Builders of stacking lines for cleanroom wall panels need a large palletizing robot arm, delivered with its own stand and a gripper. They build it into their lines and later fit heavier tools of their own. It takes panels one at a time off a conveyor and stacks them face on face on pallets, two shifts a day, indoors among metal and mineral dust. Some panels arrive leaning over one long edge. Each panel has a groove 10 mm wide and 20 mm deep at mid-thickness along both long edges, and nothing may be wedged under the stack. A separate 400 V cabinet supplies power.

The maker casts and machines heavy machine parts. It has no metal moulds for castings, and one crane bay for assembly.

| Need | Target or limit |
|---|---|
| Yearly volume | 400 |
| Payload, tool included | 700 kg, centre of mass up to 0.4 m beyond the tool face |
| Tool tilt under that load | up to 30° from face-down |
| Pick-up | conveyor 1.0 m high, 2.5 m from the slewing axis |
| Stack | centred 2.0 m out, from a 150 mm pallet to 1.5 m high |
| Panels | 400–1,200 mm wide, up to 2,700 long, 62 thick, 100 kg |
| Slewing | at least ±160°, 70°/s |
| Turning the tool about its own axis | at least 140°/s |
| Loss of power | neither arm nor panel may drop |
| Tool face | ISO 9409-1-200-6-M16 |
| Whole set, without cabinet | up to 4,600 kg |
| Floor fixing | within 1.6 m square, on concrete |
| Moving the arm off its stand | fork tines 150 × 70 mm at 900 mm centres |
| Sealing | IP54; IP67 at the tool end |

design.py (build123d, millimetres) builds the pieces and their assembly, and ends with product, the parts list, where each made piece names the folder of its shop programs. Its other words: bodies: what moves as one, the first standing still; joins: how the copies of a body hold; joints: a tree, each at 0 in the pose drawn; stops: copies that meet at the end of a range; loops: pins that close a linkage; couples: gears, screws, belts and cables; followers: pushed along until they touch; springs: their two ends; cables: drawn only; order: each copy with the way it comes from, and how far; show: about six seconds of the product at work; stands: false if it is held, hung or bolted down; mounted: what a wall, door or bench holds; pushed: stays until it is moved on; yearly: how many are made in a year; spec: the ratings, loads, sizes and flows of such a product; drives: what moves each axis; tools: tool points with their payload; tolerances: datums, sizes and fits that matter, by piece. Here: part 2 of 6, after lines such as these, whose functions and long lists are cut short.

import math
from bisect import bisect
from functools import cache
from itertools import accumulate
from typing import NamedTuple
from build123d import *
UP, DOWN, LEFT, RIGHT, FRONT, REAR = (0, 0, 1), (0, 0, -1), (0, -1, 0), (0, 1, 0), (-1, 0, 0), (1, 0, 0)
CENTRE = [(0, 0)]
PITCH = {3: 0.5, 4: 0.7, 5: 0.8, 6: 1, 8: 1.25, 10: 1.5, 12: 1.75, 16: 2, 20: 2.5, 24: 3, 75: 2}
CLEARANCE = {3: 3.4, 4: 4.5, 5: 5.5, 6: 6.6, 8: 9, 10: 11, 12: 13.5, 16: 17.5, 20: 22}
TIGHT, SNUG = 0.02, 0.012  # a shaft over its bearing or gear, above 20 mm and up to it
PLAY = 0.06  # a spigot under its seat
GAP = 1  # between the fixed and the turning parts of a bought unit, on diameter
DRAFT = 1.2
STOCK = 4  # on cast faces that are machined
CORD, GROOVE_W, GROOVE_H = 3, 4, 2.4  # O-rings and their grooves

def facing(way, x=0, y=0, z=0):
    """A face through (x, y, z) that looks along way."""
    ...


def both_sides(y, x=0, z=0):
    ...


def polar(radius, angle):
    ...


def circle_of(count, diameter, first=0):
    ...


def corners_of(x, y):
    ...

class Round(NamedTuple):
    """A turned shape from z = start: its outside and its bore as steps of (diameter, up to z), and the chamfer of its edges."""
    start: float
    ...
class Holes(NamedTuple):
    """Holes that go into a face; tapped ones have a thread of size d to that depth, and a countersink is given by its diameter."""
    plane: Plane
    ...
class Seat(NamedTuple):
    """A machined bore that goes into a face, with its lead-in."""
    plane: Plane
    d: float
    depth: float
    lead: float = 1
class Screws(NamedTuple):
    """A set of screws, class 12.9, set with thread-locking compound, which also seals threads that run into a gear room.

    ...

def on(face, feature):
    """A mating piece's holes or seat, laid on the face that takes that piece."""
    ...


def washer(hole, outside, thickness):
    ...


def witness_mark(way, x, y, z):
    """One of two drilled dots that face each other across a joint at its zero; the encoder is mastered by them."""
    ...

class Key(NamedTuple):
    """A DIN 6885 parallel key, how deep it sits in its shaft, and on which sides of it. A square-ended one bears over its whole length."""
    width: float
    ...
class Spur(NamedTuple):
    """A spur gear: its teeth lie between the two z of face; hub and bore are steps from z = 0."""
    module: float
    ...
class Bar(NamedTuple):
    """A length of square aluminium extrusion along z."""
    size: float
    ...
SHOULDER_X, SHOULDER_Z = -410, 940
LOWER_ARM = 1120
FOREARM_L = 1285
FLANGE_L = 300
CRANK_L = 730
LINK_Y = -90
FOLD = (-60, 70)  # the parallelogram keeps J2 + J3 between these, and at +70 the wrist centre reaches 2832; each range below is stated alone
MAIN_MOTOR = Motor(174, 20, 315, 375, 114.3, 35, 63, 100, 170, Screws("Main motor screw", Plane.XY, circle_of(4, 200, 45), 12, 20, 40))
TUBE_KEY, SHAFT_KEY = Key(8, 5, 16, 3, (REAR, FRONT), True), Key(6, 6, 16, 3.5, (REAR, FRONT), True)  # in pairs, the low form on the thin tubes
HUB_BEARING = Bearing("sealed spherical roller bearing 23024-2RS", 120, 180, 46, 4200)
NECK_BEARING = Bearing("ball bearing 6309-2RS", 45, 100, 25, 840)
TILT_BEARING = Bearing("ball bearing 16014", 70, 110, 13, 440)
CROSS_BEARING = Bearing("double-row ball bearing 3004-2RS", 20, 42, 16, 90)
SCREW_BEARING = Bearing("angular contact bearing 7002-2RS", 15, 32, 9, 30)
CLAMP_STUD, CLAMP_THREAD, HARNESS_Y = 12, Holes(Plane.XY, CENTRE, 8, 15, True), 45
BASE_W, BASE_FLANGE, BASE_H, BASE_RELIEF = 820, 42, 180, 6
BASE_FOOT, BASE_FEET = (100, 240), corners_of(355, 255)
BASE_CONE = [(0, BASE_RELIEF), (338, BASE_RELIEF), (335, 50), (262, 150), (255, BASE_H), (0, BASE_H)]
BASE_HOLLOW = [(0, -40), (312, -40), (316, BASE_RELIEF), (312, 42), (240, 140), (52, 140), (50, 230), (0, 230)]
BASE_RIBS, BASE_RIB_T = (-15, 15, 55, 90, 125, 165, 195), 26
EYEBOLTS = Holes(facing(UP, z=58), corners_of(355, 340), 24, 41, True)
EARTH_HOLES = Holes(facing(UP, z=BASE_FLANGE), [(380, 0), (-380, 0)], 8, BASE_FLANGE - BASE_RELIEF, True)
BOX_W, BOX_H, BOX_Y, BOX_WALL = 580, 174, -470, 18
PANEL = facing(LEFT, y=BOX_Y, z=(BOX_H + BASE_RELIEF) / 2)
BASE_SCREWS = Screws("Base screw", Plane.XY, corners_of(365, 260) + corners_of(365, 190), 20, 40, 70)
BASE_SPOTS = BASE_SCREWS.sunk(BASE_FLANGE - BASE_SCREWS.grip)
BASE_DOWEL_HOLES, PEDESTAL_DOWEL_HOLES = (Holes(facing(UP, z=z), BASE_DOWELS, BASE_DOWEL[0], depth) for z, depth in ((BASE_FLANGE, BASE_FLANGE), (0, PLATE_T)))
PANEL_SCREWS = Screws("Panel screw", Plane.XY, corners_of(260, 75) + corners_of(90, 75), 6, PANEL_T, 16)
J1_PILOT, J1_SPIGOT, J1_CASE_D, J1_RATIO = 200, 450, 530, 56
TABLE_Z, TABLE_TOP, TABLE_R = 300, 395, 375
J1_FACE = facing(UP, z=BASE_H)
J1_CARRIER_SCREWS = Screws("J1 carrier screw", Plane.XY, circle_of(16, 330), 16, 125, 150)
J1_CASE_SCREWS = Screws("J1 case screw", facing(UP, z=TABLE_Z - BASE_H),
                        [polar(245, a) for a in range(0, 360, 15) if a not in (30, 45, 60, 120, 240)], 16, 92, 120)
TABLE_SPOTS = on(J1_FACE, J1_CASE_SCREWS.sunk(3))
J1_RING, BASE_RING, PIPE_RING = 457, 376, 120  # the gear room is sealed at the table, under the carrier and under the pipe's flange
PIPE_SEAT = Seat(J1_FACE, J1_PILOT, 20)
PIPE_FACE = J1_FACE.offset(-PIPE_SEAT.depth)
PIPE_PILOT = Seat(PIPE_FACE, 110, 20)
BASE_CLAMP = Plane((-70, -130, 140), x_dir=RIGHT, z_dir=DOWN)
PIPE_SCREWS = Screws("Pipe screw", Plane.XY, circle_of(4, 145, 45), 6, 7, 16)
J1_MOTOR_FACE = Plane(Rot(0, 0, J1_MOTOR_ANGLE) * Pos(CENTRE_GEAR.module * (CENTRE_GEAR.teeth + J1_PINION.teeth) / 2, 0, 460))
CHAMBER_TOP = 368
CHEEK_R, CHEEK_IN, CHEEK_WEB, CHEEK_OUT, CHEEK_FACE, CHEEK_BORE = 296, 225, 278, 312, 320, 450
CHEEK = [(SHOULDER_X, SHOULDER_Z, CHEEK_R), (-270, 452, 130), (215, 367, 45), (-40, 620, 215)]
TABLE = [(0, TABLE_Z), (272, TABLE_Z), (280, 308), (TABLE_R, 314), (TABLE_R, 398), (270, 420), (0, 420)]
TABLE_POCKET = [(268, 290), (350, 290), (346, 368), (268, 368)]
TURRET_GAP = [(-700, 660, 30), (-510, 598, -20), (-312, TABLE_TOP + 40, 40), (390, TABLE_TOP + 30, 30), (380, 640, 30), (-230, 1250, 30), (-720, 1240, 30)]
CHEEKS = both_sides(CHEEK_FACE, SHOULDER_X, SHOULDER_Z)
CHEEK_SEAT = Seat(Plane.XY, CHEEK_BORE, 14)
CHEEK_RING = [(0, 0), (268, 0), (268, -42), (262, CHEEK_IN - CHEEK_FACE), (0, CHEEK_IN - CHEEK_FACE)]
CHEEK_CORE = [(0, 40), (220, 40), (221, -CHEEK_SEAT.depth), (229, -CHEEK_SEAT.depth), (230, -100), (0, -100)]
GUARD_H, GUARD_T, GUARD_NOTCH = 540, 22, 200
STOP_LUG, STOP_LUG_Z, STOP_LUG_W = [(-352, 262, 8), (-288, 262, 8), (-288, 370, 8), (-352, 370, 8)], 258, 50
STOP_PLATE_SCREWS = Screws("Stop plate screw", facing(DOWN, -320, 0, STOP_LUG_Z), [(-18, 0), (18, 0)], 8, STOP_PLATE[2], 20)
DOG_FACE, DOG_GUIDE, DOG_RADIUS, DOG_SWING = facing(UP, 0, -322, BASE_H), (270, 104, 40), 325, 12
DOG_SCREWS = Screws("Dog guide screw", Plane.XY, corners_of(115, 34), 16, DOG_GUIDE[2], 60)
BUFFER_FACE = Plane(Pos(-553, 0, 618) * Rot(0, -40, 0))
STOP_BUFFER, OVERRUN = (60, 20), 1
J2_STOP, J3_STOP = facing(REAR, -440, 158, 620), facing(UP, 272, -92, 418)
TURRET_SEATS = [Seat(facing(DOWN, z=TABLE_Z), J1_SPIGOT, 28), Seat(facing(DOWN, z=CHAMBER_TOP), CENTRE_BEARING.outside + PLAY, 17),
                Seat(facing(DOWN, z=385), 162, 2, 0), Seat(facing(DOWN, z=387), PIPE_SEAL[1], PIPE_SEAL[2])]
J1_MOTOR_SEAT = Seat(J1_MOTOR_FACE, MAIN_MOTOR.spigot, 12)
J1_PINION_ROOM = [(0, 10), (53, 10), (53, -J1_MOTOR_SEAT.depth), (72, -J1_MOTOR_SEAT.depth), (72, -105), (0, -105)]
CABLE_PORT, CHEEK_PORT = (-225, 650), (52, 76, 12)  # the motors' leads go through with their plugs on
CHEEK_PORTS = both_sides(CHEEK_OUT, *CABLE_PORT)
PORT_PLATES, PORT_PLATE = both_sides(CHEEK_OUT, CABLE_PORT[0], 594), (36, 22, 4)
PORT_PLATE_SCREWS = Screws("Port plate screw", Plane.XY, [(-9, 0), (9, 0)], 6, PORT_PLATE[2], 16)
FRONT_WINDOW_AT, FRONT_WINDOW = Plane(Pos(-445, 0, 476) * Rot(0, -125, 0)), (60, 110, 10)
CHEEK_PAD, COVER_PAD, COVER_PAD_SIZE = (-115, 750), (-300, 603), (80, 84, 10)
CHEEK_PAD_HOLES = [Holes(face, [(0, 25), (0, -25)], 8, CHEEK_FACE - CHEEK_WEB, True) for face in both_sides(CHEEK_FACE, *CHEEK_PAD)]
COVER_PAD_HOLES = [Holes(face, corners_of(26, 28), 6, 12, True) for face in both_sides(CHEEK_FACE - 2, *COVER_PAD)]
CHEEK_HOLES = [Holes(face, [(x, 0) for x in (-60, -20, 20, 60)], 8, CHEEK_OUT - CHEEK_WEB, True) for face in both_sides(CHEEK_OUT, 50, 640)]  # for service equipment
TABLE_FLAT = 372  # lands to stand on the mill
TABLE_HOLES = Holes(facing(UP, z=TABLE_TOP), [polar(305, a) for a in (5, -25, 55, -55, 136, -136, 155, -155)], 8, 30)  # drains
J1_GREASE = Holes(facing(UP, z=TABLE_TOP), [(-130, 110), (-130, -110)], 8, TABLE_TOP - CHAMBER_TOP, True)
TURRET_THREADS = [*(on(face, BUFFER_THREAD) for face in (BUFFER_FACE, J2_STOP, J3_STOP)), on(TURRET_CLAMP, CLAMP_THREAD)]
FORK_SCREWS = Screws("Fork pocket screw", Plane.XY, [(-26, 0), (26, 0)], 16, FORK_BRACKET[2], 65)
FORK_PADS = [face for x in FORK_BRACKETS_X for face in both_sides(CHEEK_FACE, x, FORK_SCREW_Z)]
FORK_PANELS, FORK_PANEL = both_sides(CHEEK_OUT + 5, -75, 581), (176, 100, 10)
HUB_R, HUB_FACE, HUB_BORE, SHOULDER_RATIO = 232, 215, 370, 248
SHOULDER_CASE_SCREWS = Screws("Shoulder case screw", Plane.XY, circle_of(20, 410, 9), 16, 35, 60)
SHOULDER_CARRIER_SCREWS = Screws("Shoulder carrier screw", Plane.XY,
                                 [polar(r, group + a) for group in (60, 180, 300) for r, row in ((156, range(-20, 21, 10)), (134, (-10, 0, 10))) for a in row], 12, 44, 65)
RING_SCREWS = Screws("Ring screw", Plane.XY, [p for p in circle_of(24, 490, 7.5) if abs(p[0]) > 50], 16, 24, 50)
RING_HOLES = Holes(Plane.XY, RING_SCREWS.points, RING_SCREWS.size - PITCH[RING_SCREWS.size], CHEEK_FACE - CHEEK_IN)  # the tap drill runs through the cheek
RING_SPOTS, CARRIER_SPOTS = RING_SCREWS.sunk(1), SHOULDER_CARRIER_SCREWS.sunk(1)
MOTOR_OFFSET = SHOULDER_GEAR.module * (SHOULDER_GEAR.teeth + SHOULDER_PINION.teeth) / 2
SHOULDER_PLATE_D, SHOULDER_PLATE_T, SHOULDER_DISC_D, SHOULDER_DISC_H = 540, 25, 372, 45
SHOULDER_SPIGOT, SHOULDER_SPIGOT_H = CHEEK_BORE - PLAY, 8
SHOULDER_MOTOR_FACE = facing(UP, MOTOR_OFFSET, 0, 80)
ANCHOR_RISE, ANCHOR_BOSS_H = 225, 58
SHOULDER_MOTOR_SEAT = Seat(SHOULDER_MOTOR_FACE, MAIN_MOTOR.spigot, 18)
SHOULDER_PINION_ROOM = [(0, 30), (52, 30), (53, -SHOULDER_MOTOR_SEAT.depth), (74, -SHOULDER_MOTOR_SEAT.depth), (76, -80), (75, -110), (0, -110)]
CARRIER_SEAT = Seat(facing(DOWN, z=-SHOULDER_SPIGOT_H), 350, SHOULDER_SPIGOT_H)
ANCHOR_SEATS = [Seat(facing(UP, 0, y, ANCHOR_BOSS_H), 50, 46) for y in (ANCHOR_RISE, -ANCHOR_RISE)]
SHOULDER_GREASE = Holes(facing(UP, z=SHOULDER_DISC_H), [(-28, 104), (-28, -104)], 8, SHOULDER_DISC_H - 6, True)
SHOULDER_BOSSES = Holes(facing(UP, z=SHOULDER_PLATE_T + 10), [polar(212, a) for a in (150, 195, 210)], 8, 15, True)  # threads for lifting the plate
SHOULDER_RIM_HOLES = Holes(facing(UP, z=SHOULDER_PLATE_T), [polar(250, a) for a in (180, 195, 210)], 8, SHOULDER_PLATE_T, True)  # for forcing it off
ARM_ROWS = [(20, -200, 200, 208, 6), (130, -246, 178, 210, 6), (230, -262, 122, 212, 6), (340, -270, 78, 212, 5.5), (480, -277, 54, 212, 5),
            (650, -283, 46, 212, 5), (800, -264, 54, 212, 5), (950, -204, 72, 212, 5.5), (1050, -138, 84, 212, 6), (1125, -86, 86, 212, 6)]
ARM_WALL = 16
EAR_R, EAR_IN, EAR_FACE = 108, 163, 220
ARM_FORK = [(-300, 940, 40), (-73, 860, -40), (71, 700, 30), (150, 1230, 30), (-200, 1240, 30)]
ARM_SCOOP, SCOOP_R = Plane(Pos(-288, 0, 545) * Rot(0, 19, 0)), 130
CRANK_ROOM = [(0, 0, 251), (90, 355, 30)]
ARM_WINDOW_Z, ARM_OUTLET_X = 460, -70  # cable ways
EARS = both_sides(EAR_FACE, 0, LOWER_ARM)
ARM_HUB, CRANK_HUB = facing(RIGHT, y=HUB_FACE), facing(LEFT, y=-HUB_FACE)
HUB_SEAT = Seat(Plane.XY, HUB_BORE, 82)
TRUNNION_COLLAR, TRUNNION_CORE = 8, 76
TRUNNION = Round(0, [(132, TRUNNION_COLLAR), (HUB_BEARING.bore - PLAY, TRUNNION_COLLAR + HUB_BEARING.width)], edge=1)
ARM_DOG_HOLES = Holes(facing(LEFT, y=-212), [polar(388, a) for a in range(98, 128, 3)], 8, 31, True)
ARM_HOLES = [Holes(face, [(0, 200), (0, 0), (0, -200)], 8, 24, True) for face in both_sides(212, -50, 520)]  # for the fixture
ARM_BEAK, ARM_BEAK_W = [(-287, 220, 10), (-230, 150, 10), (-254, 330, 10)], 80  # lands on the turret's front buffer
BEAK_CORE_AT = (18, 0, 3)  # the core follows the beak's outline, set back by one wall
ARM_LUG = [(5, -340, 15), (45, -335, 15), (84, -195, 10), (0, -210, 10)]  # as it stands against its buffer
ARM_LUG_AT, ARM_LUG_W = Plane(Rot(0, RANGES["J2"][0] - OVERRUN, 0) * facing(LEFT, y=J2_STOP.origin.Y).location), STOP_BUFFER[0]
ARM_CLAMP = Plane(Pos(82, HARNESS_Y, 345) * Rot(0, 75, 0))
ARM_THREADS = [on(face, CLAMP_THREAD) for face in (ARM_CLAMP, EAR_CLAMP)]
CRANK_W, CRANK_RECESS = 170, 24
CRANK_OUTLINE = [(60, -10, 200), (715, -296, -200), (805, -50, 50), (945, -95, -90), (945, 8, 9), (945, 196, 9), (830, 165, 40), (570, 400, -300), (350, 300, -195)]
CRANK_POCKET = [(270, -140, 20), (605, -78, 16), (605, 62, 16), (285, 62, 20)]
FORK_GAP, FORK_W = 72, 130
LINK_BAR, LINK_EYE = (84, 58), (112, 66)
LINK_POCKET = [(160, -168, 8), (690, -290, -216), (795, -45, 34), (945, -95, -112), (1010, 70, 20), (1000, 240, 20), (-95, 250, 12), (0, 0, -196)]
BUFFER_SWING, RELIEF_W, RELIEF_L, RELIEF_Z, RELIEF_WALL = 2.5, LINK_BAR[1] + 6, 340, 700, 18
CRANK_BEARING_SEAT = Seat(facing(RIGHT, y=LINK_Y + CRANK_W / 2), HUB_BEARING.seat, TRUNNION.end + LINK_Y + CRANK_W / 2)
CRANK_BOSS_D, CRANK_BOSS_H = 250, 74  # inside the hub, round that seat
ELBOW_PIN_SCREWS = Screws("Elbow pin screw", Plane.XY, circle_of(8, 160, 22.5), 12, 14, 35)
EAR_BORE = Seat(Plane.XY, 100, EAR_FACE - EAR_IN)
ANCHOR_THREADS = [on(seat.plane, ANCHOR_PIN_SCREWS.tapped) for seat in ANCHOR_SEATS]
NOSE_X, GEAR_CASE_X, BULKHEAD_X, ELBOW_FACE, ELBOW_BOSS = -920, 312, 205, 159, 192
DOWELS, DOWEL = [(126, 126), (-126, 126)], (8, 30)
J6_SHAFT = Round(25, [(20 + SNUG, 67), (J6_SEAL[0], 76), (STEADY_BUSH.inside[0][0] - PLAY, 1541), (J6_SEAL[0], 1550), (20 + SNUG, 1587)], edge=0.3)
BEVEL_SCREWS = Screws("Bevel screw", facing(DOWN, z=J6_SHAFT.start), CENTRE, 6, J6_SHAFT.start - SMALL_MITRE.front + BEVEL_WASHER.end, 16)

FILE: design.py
J5_INPUT = Round(-37, [(45 + TIGHT, -3), (50, 79.5)])
J5_CARRIER_SCREWS = Screws("J5 carrier screw", Plane.XY, circle_of(12, 130, 15)[1:-1], 16, 78, 100)
J5_CASE_SCREWS = Screws("J5 case screw", facing(UP, z=60), circle_of(18, 248), 10, 9, 30)
DOME_FACE, DOME_RING = facing(UP, z=80), 210
J6_CASE = Round(-12, [(180 - PLAY, 0), (240, 55), (190, 66)], [(140 + GAP, 9.5), (170 + GAP, 66)], 1)
J6_CARRIER = Round(-8, [(140, 10), (170, 73), (80 - PLAY, 79)], [(28 + GAP, 50), (0, 79)])
J6_INPUT = Round(-40, [(20 + SNUG, -23), (28, 49.5)])
J6_INPUT_THREAD = BEVEL_SCREWS.tapped._replace(plane=facing(DOWN, z=J6_INPUT.start))
J6_DRAIN = Holes(facing(REAR, 120, 0, 30), CENTRE, 8, 36, True)
J6_CASE_SCREWS = Screws("J6 case screw", Plane.XY, circle_of(12, 214, 15), 10, 44, 60)
WRIST_RING, J6_RING, NECK_RING, BARREL_RING = 225, 186, 120, 100

# ---------------------------------------------------------------- wrist

NECK_END, NECK_FLANGE_T = 293, 50
NECK = [(0, 0), (66, 0), (69, 228), (80, NECK_END - NECK_FLANGE_T - STOCK), (80, NECK_END - NECK_FLANGE_T), (125, NECK_END - NECK_FLANGE_T), (125, NECK_END), (0, NECK_END)]
BARREL_R, BARREL_END_R = 85, 80
NECK_FACE, BARREL_LEFT, BARREL_RIGHT = facing(REAR, NECK_END), facing(LEFT, y=-70), facing(RIGHT, y=75)
NECK_SCREWS = Screws("Neck screw", facing(FRONT, NECK_END), [polar(108, q + a) for q in range(0, 360, 90) for a in (-21, -7, 7, 21)], 12, NECK_FLANGE_T, 70)
J4_OUTPUT_THREADS = NECK_SCREWS.tapped._replace(plane=facing(UP, z=FOREARM_L + NOSE_X - NECK_END))
NECK_SEAT, NECK_CORE, BARREL_CORE = Seat(NECK_FACE, NECK_BEARING.outside, NECK_END - 72), 92, 88
BEVEL_ROOM, BEVEL_CORE = Seat(NECK_FACE, 93, NECK_END - 30, 0), 86  # bored in line with the seat, round the large bevel gear
TILT_SEAL = (70, 110, 8)
BARREL_SEATS = [Seat(BARREL_LEFT, TILT_BEARING.seat, TILT_SEAL[2] + TILT_BEARING.width), Seat(BARREL_RIGHT, 96, 126)]
WRIST_GREASE = [Holes(facing(side, z=side[2] * BARREL_R), CENTRE, 8, 38, True) for side in (UP, DOWN)]
NECK_SLEEVE = Round(97, [(NECK_BEARING.outside - 0.2, 284.9)], [(90, 284.9)])
GEAR_DROP, SIDE_R, SIDE_IN, SIDE_FLOOR, SIDE_FACE = 140, 90, 75, 131, 162
RING_R, RING_IN, RING_FACE = 137, 85, 135
RING_FLAT = facing(UP, z=135)  # a land to stand on the mill
HAND_FOOT = facing(DOWN, z=-205)
HAND_RING = [(0, 0, RING_R), (-108, -181, 18), (108, -181, 18)]
HAND_SOLE = [(-113, -186, 13), (113, -186, 13), (112, -182, 12), (62, -155, -14), (0, -GEAR_DROP, 48), (-62, -155, -14), (-112, -182, 12)]
HAND_SOLE_LEFT, FOOT_CLEARING = 122, 244
CARTRIDGE_FACES = [facing(LEFT, 0, -SIDE_FLOOR, z) for z in (0, -GEAR_DROP)]
COVER_FACE = facing(LEFT, 0, -SIDE_FACE, -GEAR_DROP / 2)
RING_SEAT = Seat(facing(RIGHT, y=RING_FACE), 220, RING_FACE - RING_IN + 2)
CARTRIDGE_SPOTS = [Seat(face.offset(2), 108, 2, 0) for face in CARTRIDGE_FACES]
CARTRIDGE_SEATS = [Seat(face, 70, depth) for face, depth in zip(CARTRIDGE_FACES, (SIDE_FLOOR - SIDE_IN, 118))]
CARTRIDGE_CORE, FOOT_SEAT = 64, Seat(HAND_FOOT, 180, 14)
FOOT_ROOM = [(0, 10), (86, 10), (86, -10), (38, -10), (37, -56), (0, -56)]
HAND_SIDE_HOLES = Holes(facing(RIGHT, y=RING_FACE - 5), [(x, z) for x in (112, -112) for z in (112, 145)], 8, RING_FACE - 5 - RING_IN, True)
LEAD_CLAMP = Plane(HAND_SIDE_HOLES.plane.location * Pos(*HAND_SIDE_HOLES.points[2]) * Rot(0, 0, 45))
HAND_SOLE_HOLES = Holes(facing(DOWN, z=-199), corners_of(113, 62), 8, 30, True)
CARTRIDGE = Round(42 - SIDE_FLOOR, [(70 - 0.02, 0), (104, 7)], [(CROSS_BEARING.seat, -73), (36, -9), (CROSS_BEARING.seat, 7)])
# The upper cartridge's seat opens to the outside, so an O-ring seals the cartridge in it
CARTRIDGE_RING, CARTRIDGE_RING_Z = 65, -14
CARTRIDGE_GROOVE = CARTRIDGE_SEATS[0].d - 2 * GROOVE_H
CARTRIDGE_SCREWS = Screws("Cartridge screw", Plane.XY, circle_of(4, 88, 45), 6, 7, 16)
CROSS_SHAFT, CROSS_KEYS = Round(J6_SHAFT.start, [(20 + SNUG, 58), (26, 122), (20 + SNUG, 161)]), (33, 149)
SIDE_GEAR, SIDE_GEAR_Y = Spur(2.5, 56, (8, 22), (29, 22), [(20, 22)], SHAFT_KEY), 138
SIDE_COVER_T, SIDE_COVER_EDGE = 8, 2
SIDE_COVER_SCREWS = Screws("Side cover screw", Plane.XY, [(x, s * (z + GEAR_DROP / 2)) for s in (1, -1) for x, z in (polar(81, a) for a in (15, 65, 115, 165))]
                           + [(81, 0), (-81, 0)], 5, 4, 12)
SIDE_COVER_SINKS = SIDE_COVER_SCREWS.sunk(SIDE_COVER_T - SIDE_COVER_SCREWS.grip)
SIDE_GREASE = Holes(facing(UP, z=SIDE_COVER_T), [(62, 0), (-62, 0)], 8, SIDE_COVER_T, True)  # inlet and outlet of the side gears' case
FOOT_GREASE = Holes(facing(FRONT, -48, 45, -GEAR_DROP), CENTRE, 8, 17, True)  # inlet of the lower bevel pair and the J6 reducer
DOME_D, DOME_H, DOME_FLANGE, DOME_WALL = 220, 46, 12, 7
DOME_SCREWS = Screws("Dome screw", Plane.XY, circle_of(6, 248, 10), 6, DOME_FLANGE, 20)
FLANGE_T = 22
TOOL_FLANGE = Round(0, [(250, FLANGE_T)], [(125, 8), (80, FLANGE_T)], 1)  # ISO 9409-1-200-6-M16
FLANGE_SCREWS = Screws("Flange screw", facing(DOWN, z=FLANGE_T), circle_of(12, 150, 15), 10, 11, 25)
FLANGE_SINKS = FLANGE_SCREWS.sunk(FLANGE_T - FLANGE_SCREWS.grip)
J6_OUTPUT_THREADS = FLANGE_SCREWS.tapped._replace(plane=facing(UP, z=FLANGE_L - FLANGE_T + HAND_FOOT.origin.Z))
FLANGE_DOWEL_AT, FLANGE_DOWEL = [(100, 0)], (12, 30)
FLANGE_DOWEL_HOLE = Holes(facing(DOWN), FLANGE_DOWEL_AT, FLANGE_DOWEL[0], FLANGE_T)
DOWEL_POSITION = 0.03  # of the flange's and the adapter's dowel holes and pilots
CARRIER_DOWEL_AT, DOWEL_SLOT = (75, 0), (10, DOWEL[0] + TIGHT)  # the pilot centres the flange, and the dowel, in a radial slot, only clocks it
J6_DOWEL_HOLE = Holes(J6_OUTPUT_THREADS.plane, [CARRIER_DOWEL_AT], DOWEL[0], DOWEL[1] / 2)

# ---------------------------------------------------------------- witness marks, J1 to J6

BASE_MARK, J1_CASE_MARK = witness_mark(REAR, 257, 0, BASE_H - 8), witness_mark(RIGHT, 0, J1_CASE_D / 2, 18)
TURRET_MARKS = [witness_mark(FRONT, SHOULDER_X - 265, y, SHOULDER_Z) for y in (-248, 248)]
ARM_MARK, CRANK_MARK = witness_mark(FRONT, -228, 205, 0), witness_mark(FRONT, -230, -205, 0)
J4_CASE_MARK = witness_mark(RIGHT, 0, 148, 62)
WRIST_MARKS = [witness_mark(UP, NECK_END - 8, 0, 125), witness_mark(UP, 0, -62, 81.5)]
HAND_MARK = witness_mark(FRONT, -SIDE_R - 2, -SIDE_IN - 8, 0)
J6_CASE_MARK, FLANGE_MARK = witness_mark(FRONT, -120, 0, 48), witness_mark(FRONT, -125, 0, FLANGE_T - 8)

# ---------------------------------------------------------------- gripper, from the tool face

BAR, BEAM, BAR_SLOT, BAR_BORE = 45, 60, 10, 6.8
ADAPTER = Round(-35, [(250, 0), (125 - PLAY, 6)], [(60, 6)], 1)
TRUSS_X, CORNER_Y, BEAM_Y, POST_Y, STRUT_Y, BRACE_SLOPE = 690, 600, 170, 110, 350, 20
SPINE = (2 * TRUSS_X + BAR, 2 * BEAM_Y + BEAM, 12)
SPINE_Z = ADAPTER.start - SPINE[2]
BEAM_Z = ADAPTER.start + BEAM / 2
POST_L, CORNER_TOP, CORNER_L = 165, -100, 240
CHORD_Z = SPINE_Z - POST_L - BAR / 2
RAILS_Z = (CORNER_TOP - BAR / 2, CORNER_TOP - CORNER_L + BAR / 2)
BRACE_RUN = math.cos(math.radians(BRACE_SLOPE))
BRACE_ENDS = (BEAM / 2 / BRACE_RUN, (CORNER_Y - BAR / 2 - BEAM_Y) / BRACE_RUN)
STRUT_NODE, CORNER_NODE = (BEAM_Z - (y - BEAM_Y) * math.tan(math.radians(BRACE_SLOPE)) for y in (STRUT_Y, CORNER_Y))
STRUT_L = STRUT_NODE - BAR / 2 / BRACE_RUN - CHORD_Z - BAR / 2
STRAP_L, STRAP_W, STRAP_T = 80, 30, 4
TOOL_SCREWS = Screws("Tool screw", facing(DOWN), circle_of(6, 200, 30), 16, -SPINE_Z, 65)
FRAME_WASHER = washer(8.4, 23, 4)  # spans the slot and its lips
END_SCREWS = Screws("Frame screw", Plane.XY, CENTRE, 8, BAR + FRAME_WASHER.end, 80)
POST_SCREWS = Screws("Post screw", facing(UP, z=SPINE_Z), corners_of(TRUSS_X, POST_Y), 8, SPINE[2], 35)
BEAM_SCREWS = Screws("Beam screw", facing(DOWN, z=ADAPTER.start), corners_of(610, BEAM_Y) + corners_of(200, BEAM_Y), 8, SPINE[2], 50)
STRAP_SCREWS = Screws("Strap screw", Plane.XY, [(0, 0), (STRAP_L, 0)], 8, STRAP_T, 30)
BLOCK, STAY, CARRIAGE = (78, 170, BAR), (78, CORNER_L, 20), (70, 215, 50)
SLIDE_SHIM = Round(0, [(20, 1)], [(8.4, 1)], 0)  # under blocks and stays, peeled until the slides have the jaws' bolt pitch
GUIDE_Y, GUIDE_D, GUIDES = CORNER_Y + BAR / 2 + SLIDE_SHIM.end + BLOCK[0] / 2, 25, [(0, 55), (0, -55)]
STAY_RISE, CARRIAGE_DROP = CORNER_TOP - CORNER_L / 2 - CHORD_Z, 130
BLOCK_SCREWS = Screws("Block screw", facing(REAR, -BLOCK[0] / 2 - SLIDE_SHIM.end), [(31, 0), (-31, 0)], 8, BLOCK[0] + SLIDE_SHIM.end, 110)
STAY_SCREWS = Screws("Stay screw", facing(FRONT, -BLOCK[0] / 2), [(z - CHORD_Z, 0) for z in RAILS_Z], 8, BAR + SLIDE_SHIM.end + FRAME_WASHER.end, 65)
GUIDE_LOCKS = Holes(facing(REAR, BLOCK[0] / 2), [(y, 0) for _, y in GUIDES], 8, 30, True)
BLOCK_SEATS = [Seat(facing(DOWN, z=-BAR / 2), SCREW_BEARING.seat, SCREW_BEARING.width, 0.5), Seat(facing(DOWN, z=-BAR / 2), 27, BAR, 0),
               *(Seat(facing(DOWN, *at, -BAR / 2), GUIDE_D, BAR, 0.5) for at in GUIDES)]
BLOCK_RELIEF = Holes(facing(FRONT, -BLOCK[0] / 2), CENTRE, 25, 13)
BUSH_D, BUSH_TIGHT, JAW_X, JAW_OFFSET, JAW_L = 32, 0.06, 610, 15, 2800
# The panels are 1200 wide and 62 thick, with a groove along each edge. The open ledges pass one by 17 a side, and enter its grooves 18 deep as flat tongues,
# without lifting it off the stack, until the jaw bars close on its edges. With 69.5 under rails and carriages, a panel may also lie on the ledges whole.
LEDGE, LEDGE_BEVEL = (63, 6), (3, 2)
CARRIAGE_STEP = facing(DOWN, 0, CORNER_TOP - CORNER_L - CHORD_Z, JAW_OFFSET - BAR / 2 + 2.5)  # below the rails the carriage stands back from the jaw's face
CARRIAGE_HOLES = [Holes(facing(side, side[0] * CARRIAGE[0] / 2), [(77, 0), (-77, 0)], 8, 8, True) for side in (REAR, FRONT)]
# Two ball bushes on each shaft take the jaw's moment, 520 N each at the rated grip, and roll where a plain bush would cock
BALL_BUSH = Round(0, [(35 + TIGHT, 40)], [(GUIDE_D, 40)])
SLEEVE_D, SLEEVE_L, SLEEVE_LAND = 42, 90, 8
BUSH_SLEEVE = Round(-SLEEVE_L / 2, [(SLEEVE_D + BUSH_TIGHT, SLEEVE_L / 2)], [(35, -SLEEVE_LAND / 2), (30, SLEEVE_LAND / 2), (35, SLEEVE_L / 2)])
JAW_SCREWS = Screws("Jaw screw", facing(LEFT, 0, -CARRIAGE_DROP, JAW_OFFSET), [(20, 0), (-20, 0)], 8, BAR + LEDGE[1], 70, countersunk=True)
LEDGE_SCREWS = Screws("Ledge screw", facing(LEFT, y=-BAR / 2), [(0, y) for y in (-1350, -1000, -250, 250, 1000, 1350)], 8, LEDGE[1], 35, countersunk=True)
LEAD_SCREW, LEAD = Round(-750, [(15 + SNUG, BAR / 2 - TRUSS_X), (20, TRUSS_X - BAR / 2), (15 + SNUG, 750)]), 4
LEAD_NUT = Round(-CARRIAGE[2] / 2 - 24, [(50, -CARRIAGE[2] / 2), (BUSH_D + BUSH_TIGHT, CARRIAGE[2] / 2)], [(20.2, CARRIAGE[2] / 2)])
JAW_TRAVEL = [JAW_X + (CARRIAGE[2] + BAR) / 2 - TRUSS_X, JAW_X + CARRIAGE[2] / 2 - SLEEVE_L - STAY[2] / 2]
PULLEY, BELT = Round(722, [(46, 728), (40, 746), (46, 750)], [(15, 750)]), (15, 3)
# The idler slides in a truss post's slot: 75 lower it gives the belt 17 of slack to go on, and 15 higher it takes up 5
IDLER_RISE = 114
IDLER_FACE = facing(FRONT, -SPINE[0] / 2, POST_Y, CHORD_Z + IDLER_RISE)
IDLER_HUB = Round(0, [(24, 12), (16, 18), (26, 31), (16, 34)], [(8.4, 34)])
IDLER_WHEEL = Round(13.5, [(46, 15.5), (PULLEY.outside[1][0], 33.5), (46, 35.5)], [(18, 17.9), (26.2, 31.1), (18, 35.5)])
IDLER_SCREWS, T_NUT = Screws("Idler screw", IDLER_FACE, CENTRE, 8, IDLER_HUB.end, 45), [(4.9, -1), (4.9, -5), (9.7, -5), (9.7, -7.8), (6, -11.5)]
SCREW_KEY, SCREW_KEY_Z = Key(5, 5, 20, 3), 736
HOLLOW_SHAFT = Round(1, [(25, 10), (32, 44.8)], [(15 + PLAY, 40), (0, 44.8)])
GRIP_MOTOR_SCREWS = Screws("Grip motor screw", facing(UP, z=BAR / 2), corners_of(30, 19), 5, 8, 20)
BELT_GUARD, GUARD_RISE, SPACER = (2 * GUIDE_Y + BLOCK[0], 186, 32, 1.5), 63, Round(0, [(10, 44)], [(5.5, 44)])
GUARD_SCREWS = Screws("Guard screw", facing(FRONT, -SPINE[0] / 2, 0, CHORD_Z), corners_of(GUIDE_Y + 30, 19), 5, SPACER.end + BELT_GUARD[3], 55)
SWITCH_BOX, SWITCH_BOX_FACE = (390, 316, 115), facing(UP, -492, 0, BEAM_Z + BEAM / 2)
SWITCH_BOX_SCREWS = Screws("Switch box screw", Plane.XY, corners_of(160, BEAM_Y), 6, 3, 40)
BOX_SOCKET, BOX_GLAND = (facing(REAR, SWITCH_BOX[0] / 2, y, z) for y, z in ((0, 50), (130, 20)))
STAY_SEATS = [Seat(facing(UP, *at, STAY[2] / 2), GUIDE_D + 0.5, STAY[2], 0.5) for at in GUIDES + CENTRE]
CARRIAGE_SEATS = [Seat(facing(UP, *at, CARRIAGE[2] / 2), d, CARRIAGE[2], 0.5) for at, d in zip(GUIDES + CENTRE, (SLEEVE_D, SLEEVE_D, BUSH_D))]
ADAPTER_HOLES = Holes(Plane.XY, TOOL_SCREWS.points, TOOL_SCREWS.through.d, -ADAPTER.start)
SPINE_DOWELS = circle_of(2, 2 * FLANGE_DOWEL_AT[0][0])  # one shares its hole with the flange's dowel
ADAPTER_DOWEL_HOLE = Holes(Plane.XY, SPINE_DOWELS, FLANGE_DOWEL[0], -ADAPTER.start)
SPINE_DOWEL_HOLES = Holes(facing(UP, z=ADAPTER.start), SPINE_DOWELS, FLANGE_DOWEL[0], SPINE[2])
SPINE_HOLES = [TOOL_SCREWS.through._replace(depth=SPINE[2]), POST_SCREWS.through, BEAM_SCREWS.through]
JAW_BOLTS = [(0, side * GUIDE_Y + x) for side in (1, -1) for x, _ in JAW_SCREWS.points]
LEDGE_SECTION = [(BAR / 2 - x, -BAR / 2 - y) for x, y in ((0, 0), (LEDGE[0] - LEDGE_BEVEL[0], 0), (LEDGE[0], LEDGE_BEVEL[1]), LEDGE, (0, LEDGE[1]))]
LEDGE_HOLES = LEDGE_SCREWS.through._replace(points=LEDGE_SCREWS.points + JAW_BOLTS)


def across(way, places, size=BAR, thread=0):
    """Holes across an extrusion at those z, from the side that looks along way."""
    face = Plane(Vector(way) * size / 2, x_dir=UP, z_dir=way)
    return Holes(face, [(z, 0) for z in places], thread or CLEARANCE[8], size - 8 if thread else size, bool(thread))


def end_threads(*ends):
    return [Holes(facing(way, z=z), CENTRE, 8, 34, True) for way, z in zip((DOWN, UP), ends)]


BEAM_BOLTS = [x for x, y in BEAM_SCREWS.points if y > 0]
BOX_BOLTS = [SWITCH_BOX_FACE.origin.X + x for x, y in SWITCH_BOX_SCREWS.points if y > 0]
CHORD_END, RAIL_END = CORNER_Y - BAR / 2, TRUSS_X - BAR / 2
TOP_BEAM = Bar(BEAM, -SPINE[0] / 2, SPINE[0] / 2, [*end_threads(-SPINE[0] / 2, SPINE[0] / 2), across(LEFT, BEAM_BOLTS, BEAM, 8), across(RIGHT, BOX_BOLTS, BEAM, 6)])
POST = Bar(BAR, 0, POST_L, end_threads(0, POST_L))
STRUT = Bar(BAR, 0, STRUT_L, [*end_threads(0), across(RIGHT, [STRUT_NODE - STRAP_L - CHORD_Z - BAR / 2], thread=8)], (0, -BRACE_SLOPE))
CHORD = Bar(BAR, -CHORD_END, CHORD_END, [*end_threads(-CHORD_END, CHORD_END), across(RIGHT, [-STRUT_Y, -POST_Y, POST_Y, STRUT_Y])])
CORNER_POST = Bar(BAR, CORNER_TOP - CORNER_L, CORNER_TOP, [across(RIGHT, RAILS_Z), across(RIGHT, [CORNER_NODE], thread=8), across(REAR, [CHORD_Z]),
                                                           across(REAR, [CHORD_Z + z for z, _ in BLOCK_SCREWS.points], thread=8)])
BRACE = Bar(BAR, *BRACE_ENDS, [across(RIGHT, [STRAP_L, (STRUT_Y - BEAM_Y) / BRACE_RUN, (CORNER_Y - BEAM_Y) / BRACE_RUN - STRAP_L], thread=8)], (BRACE_SLOPE,) * 2)
RAIL = Bar(BAR, -RAIL_END, RAIL_END, [*end_threads(-RAIL_END, RAIL_END), across(REAR, [0])])
JAW = Bar(BAR, -JAW_L / 2, JAW_L / 2, [across(LEFT, [z for _, z in JAW_BOLTS]), across(LEFT, [z for _, z in LEDGE_SCREWS.points], thread=8)])


# ---------------------------------------------------------------- sketches and features that pieces share

def contour(start, steps, edge, out):
    """(radius, z) along stepped diameters, with every outer corner chamfered. out is 1 on a shaft and -1 in a bore."""
    points = []
    for k, (d, end) in enumerate(steps):
        r, begin = d / 2, steps[k - 1][1] if k else start
        rises = [out * (r - steps[n][0] / 2) if 0 <= n < len(steps) else math.inf for n in (k - 1, k + 1)]
        first, last = (min(edge, rise / 2) if d and rise > 0 else 0 for rise in rises)
        points += [(r - out * first, begin), (r, begin + first)] if first else [(r, begin)]
        points += [(r, end - last), (r - out * last, end)] if last else [(r, end)]
    return points


def profile(points, radius=0, rounded=()):
    """A half section in the XZ plane through (radius, z); the corners numbered in rounded get that radius."""
    with BuildSketch() as sketch:
        with BuildLine():
            Polyline(*points, close=True)
        make_face()
        for k in rounded:
            fillet(sketch.vertices().sort_by_distance((*points[k], 0))[0], radius)
    return Plane.XZ * sketch.sketch


def half_section(shape):
    outside = contour(shape.start, shape.outside, shape.edge, 1)
    inside = contour(shape.start, shape.inside or [(0, shape.end)], shape.edge, -1)
    return profile(outside + inside[::-1])


def outline(circles, grow=0):
    """An outline of arcs and their tangents, anticlockwise round circles (x, y, radius); a negative radius is a hollow."""
    circles, tangents = [(x, y, radius + grow) for x, y, radius in circles], []
    for a, b in zip(circles, circles[1:] + circles[:1]):
        run = Vector(b[:2]) - Vector(a[:2])
        out = run.normalized().rotate(Axis.Z, -math.degrees(math.acos((a[2] - b[2]) / run.length)))
        tangents.append((Vector(a[:2]) + out * a[2], Vector(b[:2]) + out * b[2]))
    with BuildSketch() as sketch:
        with BuildLine():
            for (p, q), (r, _) in zip(tangents, tangents[1:] + tangents[:1]):
                Line(p, q)
                TangentArc(q, r, tangent=q - p)
        make_face()
    return sketch.sketch

def disc(d, at=(0, 0)):
    with BuildSketch() as sketch:
        with Locations(at):
            Circle(d / 2)
    return sketch.sketch


def oblong(width, height, radius, at=(0, 0)):
    with BuildSketch() as sketch:
        with Locations(at):
            RectangleRounded(width, height, radius)
    return sketch.sketch


def boss(plane, sketch, height, edge=0, draft=DRAFT):
    """A cast boss: the sketch drawn up from a plane, with draft and a rounded top edge."""
    with BuildPart() as part:
        extrude(sketch, height, taper=draft)
        if edge:
            fillet(part.faces().sort_by(Axis.Z)[-1].edges(), edge)
    return plane * part.part


def slab(sketch, left, right, edge=0, parting=0, draft=DRAFT):
    """A cast body with the sketch as its side view, drawn to the left and to the right of a parting at that y."""
    with BuildPart() as part:
        add(boss(facing(LEFT, y=parting), sketch, left, edge, draft))
        add(boss(facing(LEFT, y=parting), sketch, right, edge, draft).mirror(facing(LEFT, y=parting)))
    return part.part


def spun(plane, section):
    """A half section revolved about the plane's normal."""
    with BuildPart() as part:
        revolve(section, Axis.Z)
    return plane * part.part


def drilled_depth(holes):
    return holes.depth + 2 * PITCH[holes.d] if holes.tapped else holes.depth


def drill(*patterns):
    """Cuts holes into the piece that is being built. A thread is plain, with its core hole and the drill's point below it."""
    cutters = []
    for holes in patterns:
        r, deep = holes.d / 2, drilled_depth(holes)
        mouth = [(holes.countersink / 2, 0), (r, r - holes.countersink / 2)] if holes.countersink else [(r, 0)]
        points = [(0, 0), *mouth, (r, -holes.depth)]
        if holes.tapped:
            core = r - PITCH[holes.d] / 2
            points += [(core, -holes.depth), (core, -deep), (0, -deep - 0.6 * core)]
        else:
            points += [(0, -deep)]
        cutter = spun(Plane.XY, profile(points))
        cutters += [holes.plane.location * Pos(x, y) * cutter for x, y in holes.points]
    add(cutters, mode=Mode.SUBTRACT)


def bore(*seats):
    """Cuts seats into the piece that is being built."""
    for plane, d, depth, lead in seats:
        mouth = [(d / 2 + lead, 0), (d / 2, -lead)] if lead else [(d / 2, 0)]
        add(spun(plane, profile([(0, 0), *mouth, (d / 2, -depth), (0, -depth)])), mode=Mode.SUBTRACT)


def ring_groove(plane, ring):
    """Cuts the groove for an O-ring of that bore into a face."""
    inner, outer = (ring + CORD - GROOVE_W) / 2, (ring + CORD + GROOVE_W) / 2
    add(spun(plane, profile([(inner, 0), (outer, 0), (outer, -GROOVE_H), (inner, -GROOVE_H)])), mode=Mode.SUBTRACT)


def blend(builder, radius):
    """Rounds the seam that the last feature left on the piece."""
    fillet(builder.edges(Select.NEW), radius)


def cast_section(x, low, high, half, fullness):
    """A section across a sculpted link: fullness 2 is an ellipse and 6 nearly square. Both halves lean in from the parting."""
    middle, reach, lean = (low + high) / 2, (high - low) / 2, half * math.tan(math.radians(2 * DRAFT))
    edges = []
    for side in (1, -1):
        turns = [k * math.pi / 400 for k in range(401)]
        rise = [math.sin(t) ** (2 / fullness) if 0 < k < 400 else 0 for k, t in enumerate(turns)]
        fine = [Vector(x, middle + (reach - lean * r) * math.copysign(abs(math.cos(t)) ** (2 / fullness), math.cos(t)), side * half * r) for t, r in zip(turns, rise)]
        run = [0, *accumulate((b - a).length for a, b in zip(fine, fine[1:]))]
        spots = [(bisect(run, s := run[-1] * k / 12) - 1, s) for k in range(1, 12)]
        points = [fine[0], *(fine[i] + (fine[i + 1] - fine[i]) * ((s - run[i]) / (run[i + 1] - run[i])) for i, s in spots), fine[-1]]
        ways = [Vector(0, -lean, way * side * half).normalized() * (run[-1] / 12) for way in (1, -1)]
        edges.append(Edge.make_spline(points, ways, parameters=list(range(13)), scale=False))
    return Face(Wire(edges))


def even_rows(rows, count=20):
    """Rows at even steps, on curves that pass through the given ones and never overshoot them."""
    rates = [[(v - u) / (b[0] - a[0]) for u, v in zip(a, b)] for a, b in zip(rows, rows[1:])]
    slopes = [rates[0], *([2 * p * q / (p + q) if p * q > 0 else 0 for p, q in zip(a, b)] for a, b in zip(rates, rates[1:])), rates[-1]]
    for i in range(count):
        x = rows[0][0] + (rows[-1][0] - rows[0][0]) * i / (count - 1)
        k = min(bisect([row[0] for row in rows], x), len(rows) - 1) - 1
        h = rows[k + 1][0] - rows[k][0]
        t = (x - rows[k][0]) / h
        yield [(1 + 2 * t) * (1 - t) ** 2 * a + t * (1 - t) ** 2 * h * p + t * t * (3 - 2 * t) * b + t * t * (t - 1) * h * q
               for a, b, p, q in zip(rows[k], rows[k + 1], slopes[k], slopes[k + 1])]


def sections(plane, rows, wall=0):
    """The sections to loft a link through, or with a wall those of its core."""
    inner = []
    for k, (x, low, high, half, fullness) in enumerate(rows):
        a, b = rows[max(k - 1, 0)], rows[min(k + 1, len(rows) - 1)]
        under, over = (wall * math.hypot(1, (b[i] - a[i]) / (b[0] - a[0])) for i in (1, 2))
        inner.append((x + wall * ((k == 0) - (k == len(rows) - 1)), low + under, high - over, half - wall, fullness))
    return [plane * cast_section(*row) for row in even_rows(inner)]


# ---------------------------------------------------------------- castings

def base_outside():
    with BuildPart() as base:
        add(boss(facing(UP, z=BASE_RELIEF), oblong(BASE_W, BASE_W, 60), BASE_FLANGE - BASE_RELIEF, 6))
        revolve(profile(BASE_CONE, 20, [3]), Axis.Z)
        rib = outline([(240, 20, 4), (396, 20, 4), (392, 42, 6), (246, 164, 6)])
        add([Rot(0, 0, a) * (slab(rib, BASE_RIB_T, BASE_RIB_T) & boss(Plane.XY, oblong(900, BASE_RIB_T + 6, 10), BASE_H)) for a in BASE_RIBS])
        add(boss(facing(UP, z=BASE_RELIEF), oblong(BOX_W + 8, 380, 16, (0, BOX_Y + 160)), BOX_H - BASE_RELIEF, 8))
        split(bisect_by=PANEL, keep=Keep.BOTTOM)
        add([boss(facing(UP, z=30), disc(56, at), EYEBOLTS.plane.origin.Z - 30, 1, 3) for at in EYEBOLTS.points])
        add(boss(DOG_FACE.offset(-10), oblong(DOG_GUIDE[0] + 6, DOG_GUIDE[1] + 6, 12), 10, 0, 6))
        add([boss(facing(DOWN, z=BASE_RELIEF), oblong(*BASE_FOOT, 30, at), BASE_RELIEF) for at in BASE_FEET])
    return base.part


def base_room():
    with BuildPart() as room:
        extrude(PANEL.offset(10) * oblong(BOX_W - 2 * BOX_WALL, BOX_H - BASE_RELIEF - 2 * BOX_WALL, 12), -340)
        revolve(profile(BASE_CONE), Axis.Z, mode=Mode.SUBTRACT)
        revolve(profile(BASE_HOLLOW, 15, [3, 4, 5]), Axis.Z)
        extrude(facing(LEFT, y=-350, z=76) * oblong(300, 90, 20), -200)
    return room.part


def make_base():
    with BuildPart() as base:
        add(base_outside())
        add(base_room(), mode=Mode.SUBTRACT)
        bore(PIPE_SEAT, PIPE_PILOT)
        ring_groove(PIPE_FACE, PIPE_RING)
        drill(BASE_SPOTS)
        drill(BASE_SCREWS.through, EYEBOLTS, EARTH_HOLES, on(J1_FACE, J1_CARRIER_SCREWS.tapped), on(PIPE_FACE, PIPE_SCREWS.tapped), on(PANEL, PANEL_SCREWS.tapped),
              on(DOG_FACE, DOG_SCREWS.tapped), BASE_DOWEL_HOLES, on(BASE_CLAMP, CLAMP_THREAD), BASE_MARK)
    return base.part


def turret_fittings():
    """What stands between the cheeks: the J1 motor's pad, the seal's boss, the cable guard and the three buffers' bosses."""
    with BuildPart() as fittings:
        revolve(profile([(TABLE_R - 8 - GUARD_T, 380), (TABLE_R - 8, 380), (TABLE_R - 8, GUARD_H), (TABLE_R - 8 - GUARD_T, GUARD_H)], 8, [2, 3]), Axis.Z)
        with Locations((TABLE_R, 0, 0)):
            Box(TABLE_R, 2 * CHEEK_WEB + 20, 2 * GUARD_H + 20, mode=Mode.INTERSECT)
        extrude(facing(REAR, 200, LINK_Y, GUARD_H) * oblong(GUARD_NOTCH, 260, 25), 200, mode=Mode.SUBTRACT)
        add(boss(J1_MOTOR_FACE.offset(-80), oblong(184, 184, 16), 80))
        add(boss(facing(UP, z=380), disc(176), 30, 5, 5))
        add(boss(BUFFER_FACE.offset(-70), oblong(84, 78, 30), 70, 2))
        add(boss(J3_STOP.offset(-30), disc(STOP_BUFFER[0] + 2), 30))
        x, y, z = J2_STOP.origin
        extrude(facing(LEFT, x, y, z) * outline([(-8, -80, 8), (-8, 27, 8), (-40, 27, 8), (-80, -12, 8)]), 35, both=True)
    return fittings.part


def turret_outside():
    with BuildPart() as turret:
        add(slab(outline(CHEEK), CHEEK_OUT, CHEEK_OUT, 20))
        with BuildSketch():
            Rectangle(2 * TABLE_R, 3 * TABLE_R, align=(Align.MIN, Align.CENTER))
            Circle(TABLE_R - 4, mode=Mode.SUBTRACT)
        extrude(amount=SHOULDER_Z, mode=Mode.SUBTRACT)
        revolve(profile(TABLE, 12, [3, 4]), Axis.Z)
        for land in both_sides(TABLE_FLAT):
            split(bisect_by=land, keep=Keep.BOTTOM)
        add(slab(outline(STOP_LUG), STOP_LUG_W / 2, STOP_LUG_W / 2, 4))
        add([boss(face.offset(-30), disc(SHOULDER_PLATE_D + 14), 30, 0, 6) for face in CHEEKS])
        add([boss(face.offset(-30), oblong(124, 66, 12), 30, 0, 6) for face in FORK_PADS])
        blend(turret, 4)
        add([boss(holes.plane.offset(-20), oblong(44, 94, 12), 20, 2, 6) for holes in CHEEK_PAD_HOLES]
            + [boss(holes.plane.offset(-20), oblong(*COVER_PAD_SIZE), 20, 1, 6) for holes in COVER_PAD_HOLES])
        blend(turret, 4)
        add([boss(face.offset(-10), oblong(*FORK_PANEL), 10, 1, 6) for face in FORK_PANELS])
        add(turret_fittings())
    return turret.part


def turret_gap():
    with BuildPart() as gap:
        extrude(Plane.XZ * outline(TURRET_GAP), CHEEK_WEB, both=True)
        add([spun(face, profile(CHEEK_RING, 15, [3])) for face in CHEEKS], mode=Mode.SUBTRACT)
        add(turret_fittings(), mode=Mode.SUBTRACT)
        add([spun(face, profile(CHEEK_CORE)) for face in CHEEKS])
        extrude(FRONT_WINDOW_AT.offset(10) * oblong(*FRONT_WINDOW), -70)
    return gap.part


def turret_chamber():
    """The room for the centre gear and its pinion, and the pocket under the table's rim."""
    r = J1_SPIGOT / 2 - 3
    with BuildPart() as chamber:
        revolve(profile([(0, TABLE_Z - 10), (r, TABLE_Z - 10), (r, CHAMBER_TOP), (60, CHAMBER_TOP), (60, 420), (0, 420)], 3, [2]), Axis.Z)
        add(spun(J1_MOTOR_FACE, profile(J1_PINION_ROOM)))
        revolve(profile(TABLE_POCKET, 8, [2, 3]), Axis.Z)
        add(slab(outline(STOP_LUG, 1), STOP_LUG_W / 2, STOP_LUG_W / 2), mode=Mode.SUBTRACT)
    return chamber.part


def make_turret():
    with BuildPart() as turret:
        add(turret_outside())
        add(turret_gap(), mode=Mode.SUBTRACT)
        add(turret_chamber(), mode=Mode.SUBTRACT)
        extrude(STOP_PLATE_SCREWS.plane * oblong(90, 90, 5), 10, mode=Mode.SUBTRACT)
        for port in CHEEK_PORTS:
            extrude(port * oblong(*CHEEK_PORT), CHEEK_WEB - CHEEK_OUT, mode=Mode.SUBTRACT)
        bore(*TURRET_SEATS, J1_MOTOR_SEAT, *(on(face, CHEEK_SEAT) for face in CHEEKS))
        drill(TABLE_SPOTS, *(on(face, RING_HOLES) for face in CHEEKS))
        drill(on(J1_FACE, J1_CASE_SCREWS.through), on(J1_MOTOR_FACE, MAIN_MOTOR.screws.tapped), STOP_PLATE_SCREWS.tapped, *TURRET_THREADS, *TURRET_MARKS,
              *(on(face, RING_SCREWS.tapped) for face in CHEEKS), *(on(face, FORK_SCREWS.tapped) for face in FORK_PADS),
              *(on(face, PORT_PLATE_SCREWS.tapped) for face in PORT_PLATES), *CHEEK_PAD_HOLES, *COVER_PAD_HOLES, *CHEEK_HOLES, TABLE_HOLES, J1_GREASE)
    return turret.part


def shoulder_plate_outside():
    with BuildPart() as plate:
        add(boss(Plane.XY, disc(SHOULDER_PLATE_D), SHOULDER_PLATE_T, 4))
        add(boss(facing(UP, z=SHOULDER_PLATE_T), disc(SHOULDER_DISC_D), SHOULDER_DISC_H - SHOULDER_PLATE_T, 6, 15))
        add([boss(Plane.XY, disc(112, (0, y)), ANCHOR_BOSS_H, 0, 4) for y in (ANCHOR_RISE, -ANCHOR_RISE)])
        blend(plate, 4)
        add(boss(facing(UP, z=40), disc(146), 32, 10, 8))
        blend(plate, 8)
        add([boss(SHOULDER_BOSSES.plane.offset(-12), disc(32, at), 12, 2, 8) for at in SHOULDER_BOSSES.points])
        add(boss(facing(UP, z=20), oblong(179, 179, 16, (MOTOR_OFFSET, 0)), 60))
        revolve(profile([(0, 0), (120, 0), (117, 7), (58, 7), (55, 50), (0, 50)], 3, [2, 3, 4]), Axis.Z, mode=Mode.SUBTRACT)  # gear room
        add([boss(-seat.plane, disc(seat.d - 2 * STOCK), seat.depth - STOCK, 4, 3) for seat in ANCHOR_SEATS], mode=Mode.SUBTRACT)
    return plate.part


def make_shoulder_plate():
    with BuildPart() as plate:
        add(shoulder_plate_outside())
        r, foot = SHOULDER_SPIGOT / 2, -SHOULDER_SPIGOT_H
        revolve(profile([(170, 0), (r, 0), (r, foot + 1), (r - 1, foot), (170, foot)]), Axis.Z)
        add(spun(SHOULDER_MOTOR_FACE, profile(SHOULDER_PINION_ROOM)), mode=Mode.SUBTRACT)
        bore(CARRIER_SEAT, SHOULDER_MOTOR_SEAT, *ANCHOR_SEATS)
        drill(RING_SPOTS, CARRIER_SPOTS)
        drill(RING_SCREWS.through, SHOULDER_CARRIER_SCREWS.through, on(SHOULDER_MOTOR_FACE, MAIN_MOTOR.screws.tapped), SHOULDER_GREASE, SHOULDER_BOSSES,
              SHOULDER_RIM_HOLES, *ANCHOR_THREADS)
    return plate.part


def hub_room(face, depth):
    """The cast hollow of a hub, which takes the reducer."""
    return boss(Plane(face.origin + face.z_dir * STOCK, z_dir=-face.z_dir), disc(HUB_BORE - 2 * STOCK), depth + STOCK, 10)


def arm_scoop(wall=0):
    with BuildPart() as scoop:
        extrude(ARM_SCOOP.offset(-100) * oblong(400 + 2 * wall, 2 * (EAR_IN - 4 + wall), SCOOP_R + wall, (-200, 0)), 640)
    return scoop.part


def lower_arm_outside():
    with BuildPart() as arm:
        loft(sections(Plane.ZX, ARM_ROWS))
        add(boss(facing(RIGHT, y=-230), outline(CRANK_ROOM), 230).mirror(Plane.XY), mode=Mode.SUBTRACT)
        add(boss(facing(RIGHT), disc(2 * HUB_R), HUB_FACE))
        add(slab(outline(ARM_BEAK), ARM_BEAK_W / 2, ARM_BEAK_W / 2, 5))
        extrude(ARM_LUG_AT * outline(ARM_LUG), ARM_LUG_W / 2, both=True)
        add(boss(ARM_CLAMP.offset(-12), disc(36), 12, 0, 10))
        add(hub_room(ARM_HUB, 185), mode=Mode.SUBTRACT)
        add(slab(disc(2 * EAR_R, (0, LOWER_ARM)), EAR_FACE, EAR_FACE))
    return arm.part


def lower_arm_fork():
    with BuildPart() as fork:
        extrude(Plane.XZ * outline(ARM_FORK), EAR_IN, both=True)
        add(arm_scoop())
    return fork.part


def lower_arm_room():
    with BuildPart() as room:
        loft(sections(Plane.ZX, ARM_ROWS, ARM_WALL))
        with Locations(BEAK_CORE_AT):
            add(slab(outline(ARM_BEAK), ARM_BEAK_W / 2 - ARM_WALL, ARM_BEAK_W / 2 - ARM_WALL, 5))
        extrude(facing(LEFT, y=ARM_WALL) * outline(CRANK_ROOM, ARM_WALL), 250, mode=Mode.SUBTRACT)
        extrude(facing(RIGHT) * disc(2 * HUB_R - ARM_WALL), 250, mode=Mode.SUBTRACT)
        extrude(Plane.XZ * outline(ARM_FORK, ARM_WALL), 250, both=True, mode=Mode.SUBTRACT)
        add(arm_scoop(ARM_WALL), mode=Mode.SUBTRACT)
        extrude(facing(REAR, 0, 0, ARM_WINDOW_Z) * oblong(170, 90, 40), 120)
        extrude(facing(UP, ARM_OUTLET_X, 0, 800) * oblong(90, 170, 40), 130)
        extrude(facing(REAR, ARM_OUTLET_X, 0, 865) * oblong(166, 90, 40), 90)
    return room.part


def trunnion_hollow():
    return boss(facing(RIGHT, y=-TRUNNION.end - STOCK), disc(TRUNNION_CORE), TRUNNION.end, 8, 3)


def make_lower_arm():
    with BuildPart() as arm:
        add(lower_arm_outside())
        add(lower_arm_fork(), mode=Mode.SUBTRACT)
        add(lower_arm_room(), mode=Mode.SUBTRACT)
        add(spun(facing(LEFT), half_section(TRUNNION._replace(start=-2))))
        add(trunnion_hollow(), mode=Mode.SUBTRACT)
        bore(on(ARM_HUB, HUB_SEAT), *(on(ear, EAR_BORE) for ear in EARS))
        drill(on(ARM_HUB, SHOULDER_CASE_SCREWS.tapped), *(on(ear, ELBOW_PIN_SCREWS.tapped) for ear in EARS), ARM_DOG_HOLES, *ARM_HOLES, *ARM_THREADS, ARM_MARK)
    return arm.part


def link_relief(grow=0):
    """The side view of the link where it passes the crank's hub, at the end of the buffer's stroke."""
    return Pos(CRANK_L, 0) * Rot(0, 0, FOLD[1] + BUFFER_SWING) * oblong(LINK_BAR[0] + 2 * grow, RELIEF_L + 2 * grow, 8 + grow, (0, RELIEF_Z))


def crank_outside():
    with BuildPart() as crank:
        add(slab(outline(CRANK_OUTLINE), CRANK_W / 2, CRANK_W / 2, 5, LINK_Y))
        recess = boss(facing(LEFT, y=LINK_Y + CRANK_W / 2), outline(CRANK_POCKET), CRANK_RECESS, 8, 10)
        add([recess, recess.mirror(facing(LEFT, y=LINK_Y))], mode=Mode.SUBTRACT)
        add(slab(disc(2 * HUB_R), HUB_FACE + LINK_Y, CRANK_W / 2, 0, LINK_Y))
        pad = boss(facing(LEFT), link_relief(RELIEF_WALL), HUB_FACE - HUB_SEAT.depth + STOCK)
        bearing_boss = boss(facing(LEFT), disc(CRANK_BOSS_D), CRANK_BOSS_H, 10, 10)
        add(hub_room(CRANK_HUB, 170) - pad - bearing_boss, mode=Mode.SUBTRACT)
        add(boss(-CRANK_BEARING_SEAT.plane, disc(HUB_BEARING.outside - 3 * STOCK), CRANK_BEARING_SEAT.depth + STOCK, 3), mode=Mode.SUBTRACT)
    return crank.part


def crank_room():
    with BuildPart() as room:
        extrude(facing(LEFT, y=LINK_Y) * outline(LINK_POCKET), FORK_GAP / 2, both=True)
        add(slab(link_relief(), RELIEF_W / 2, RELIEF_W / 2, 5, LINK_Y))
    return room.part
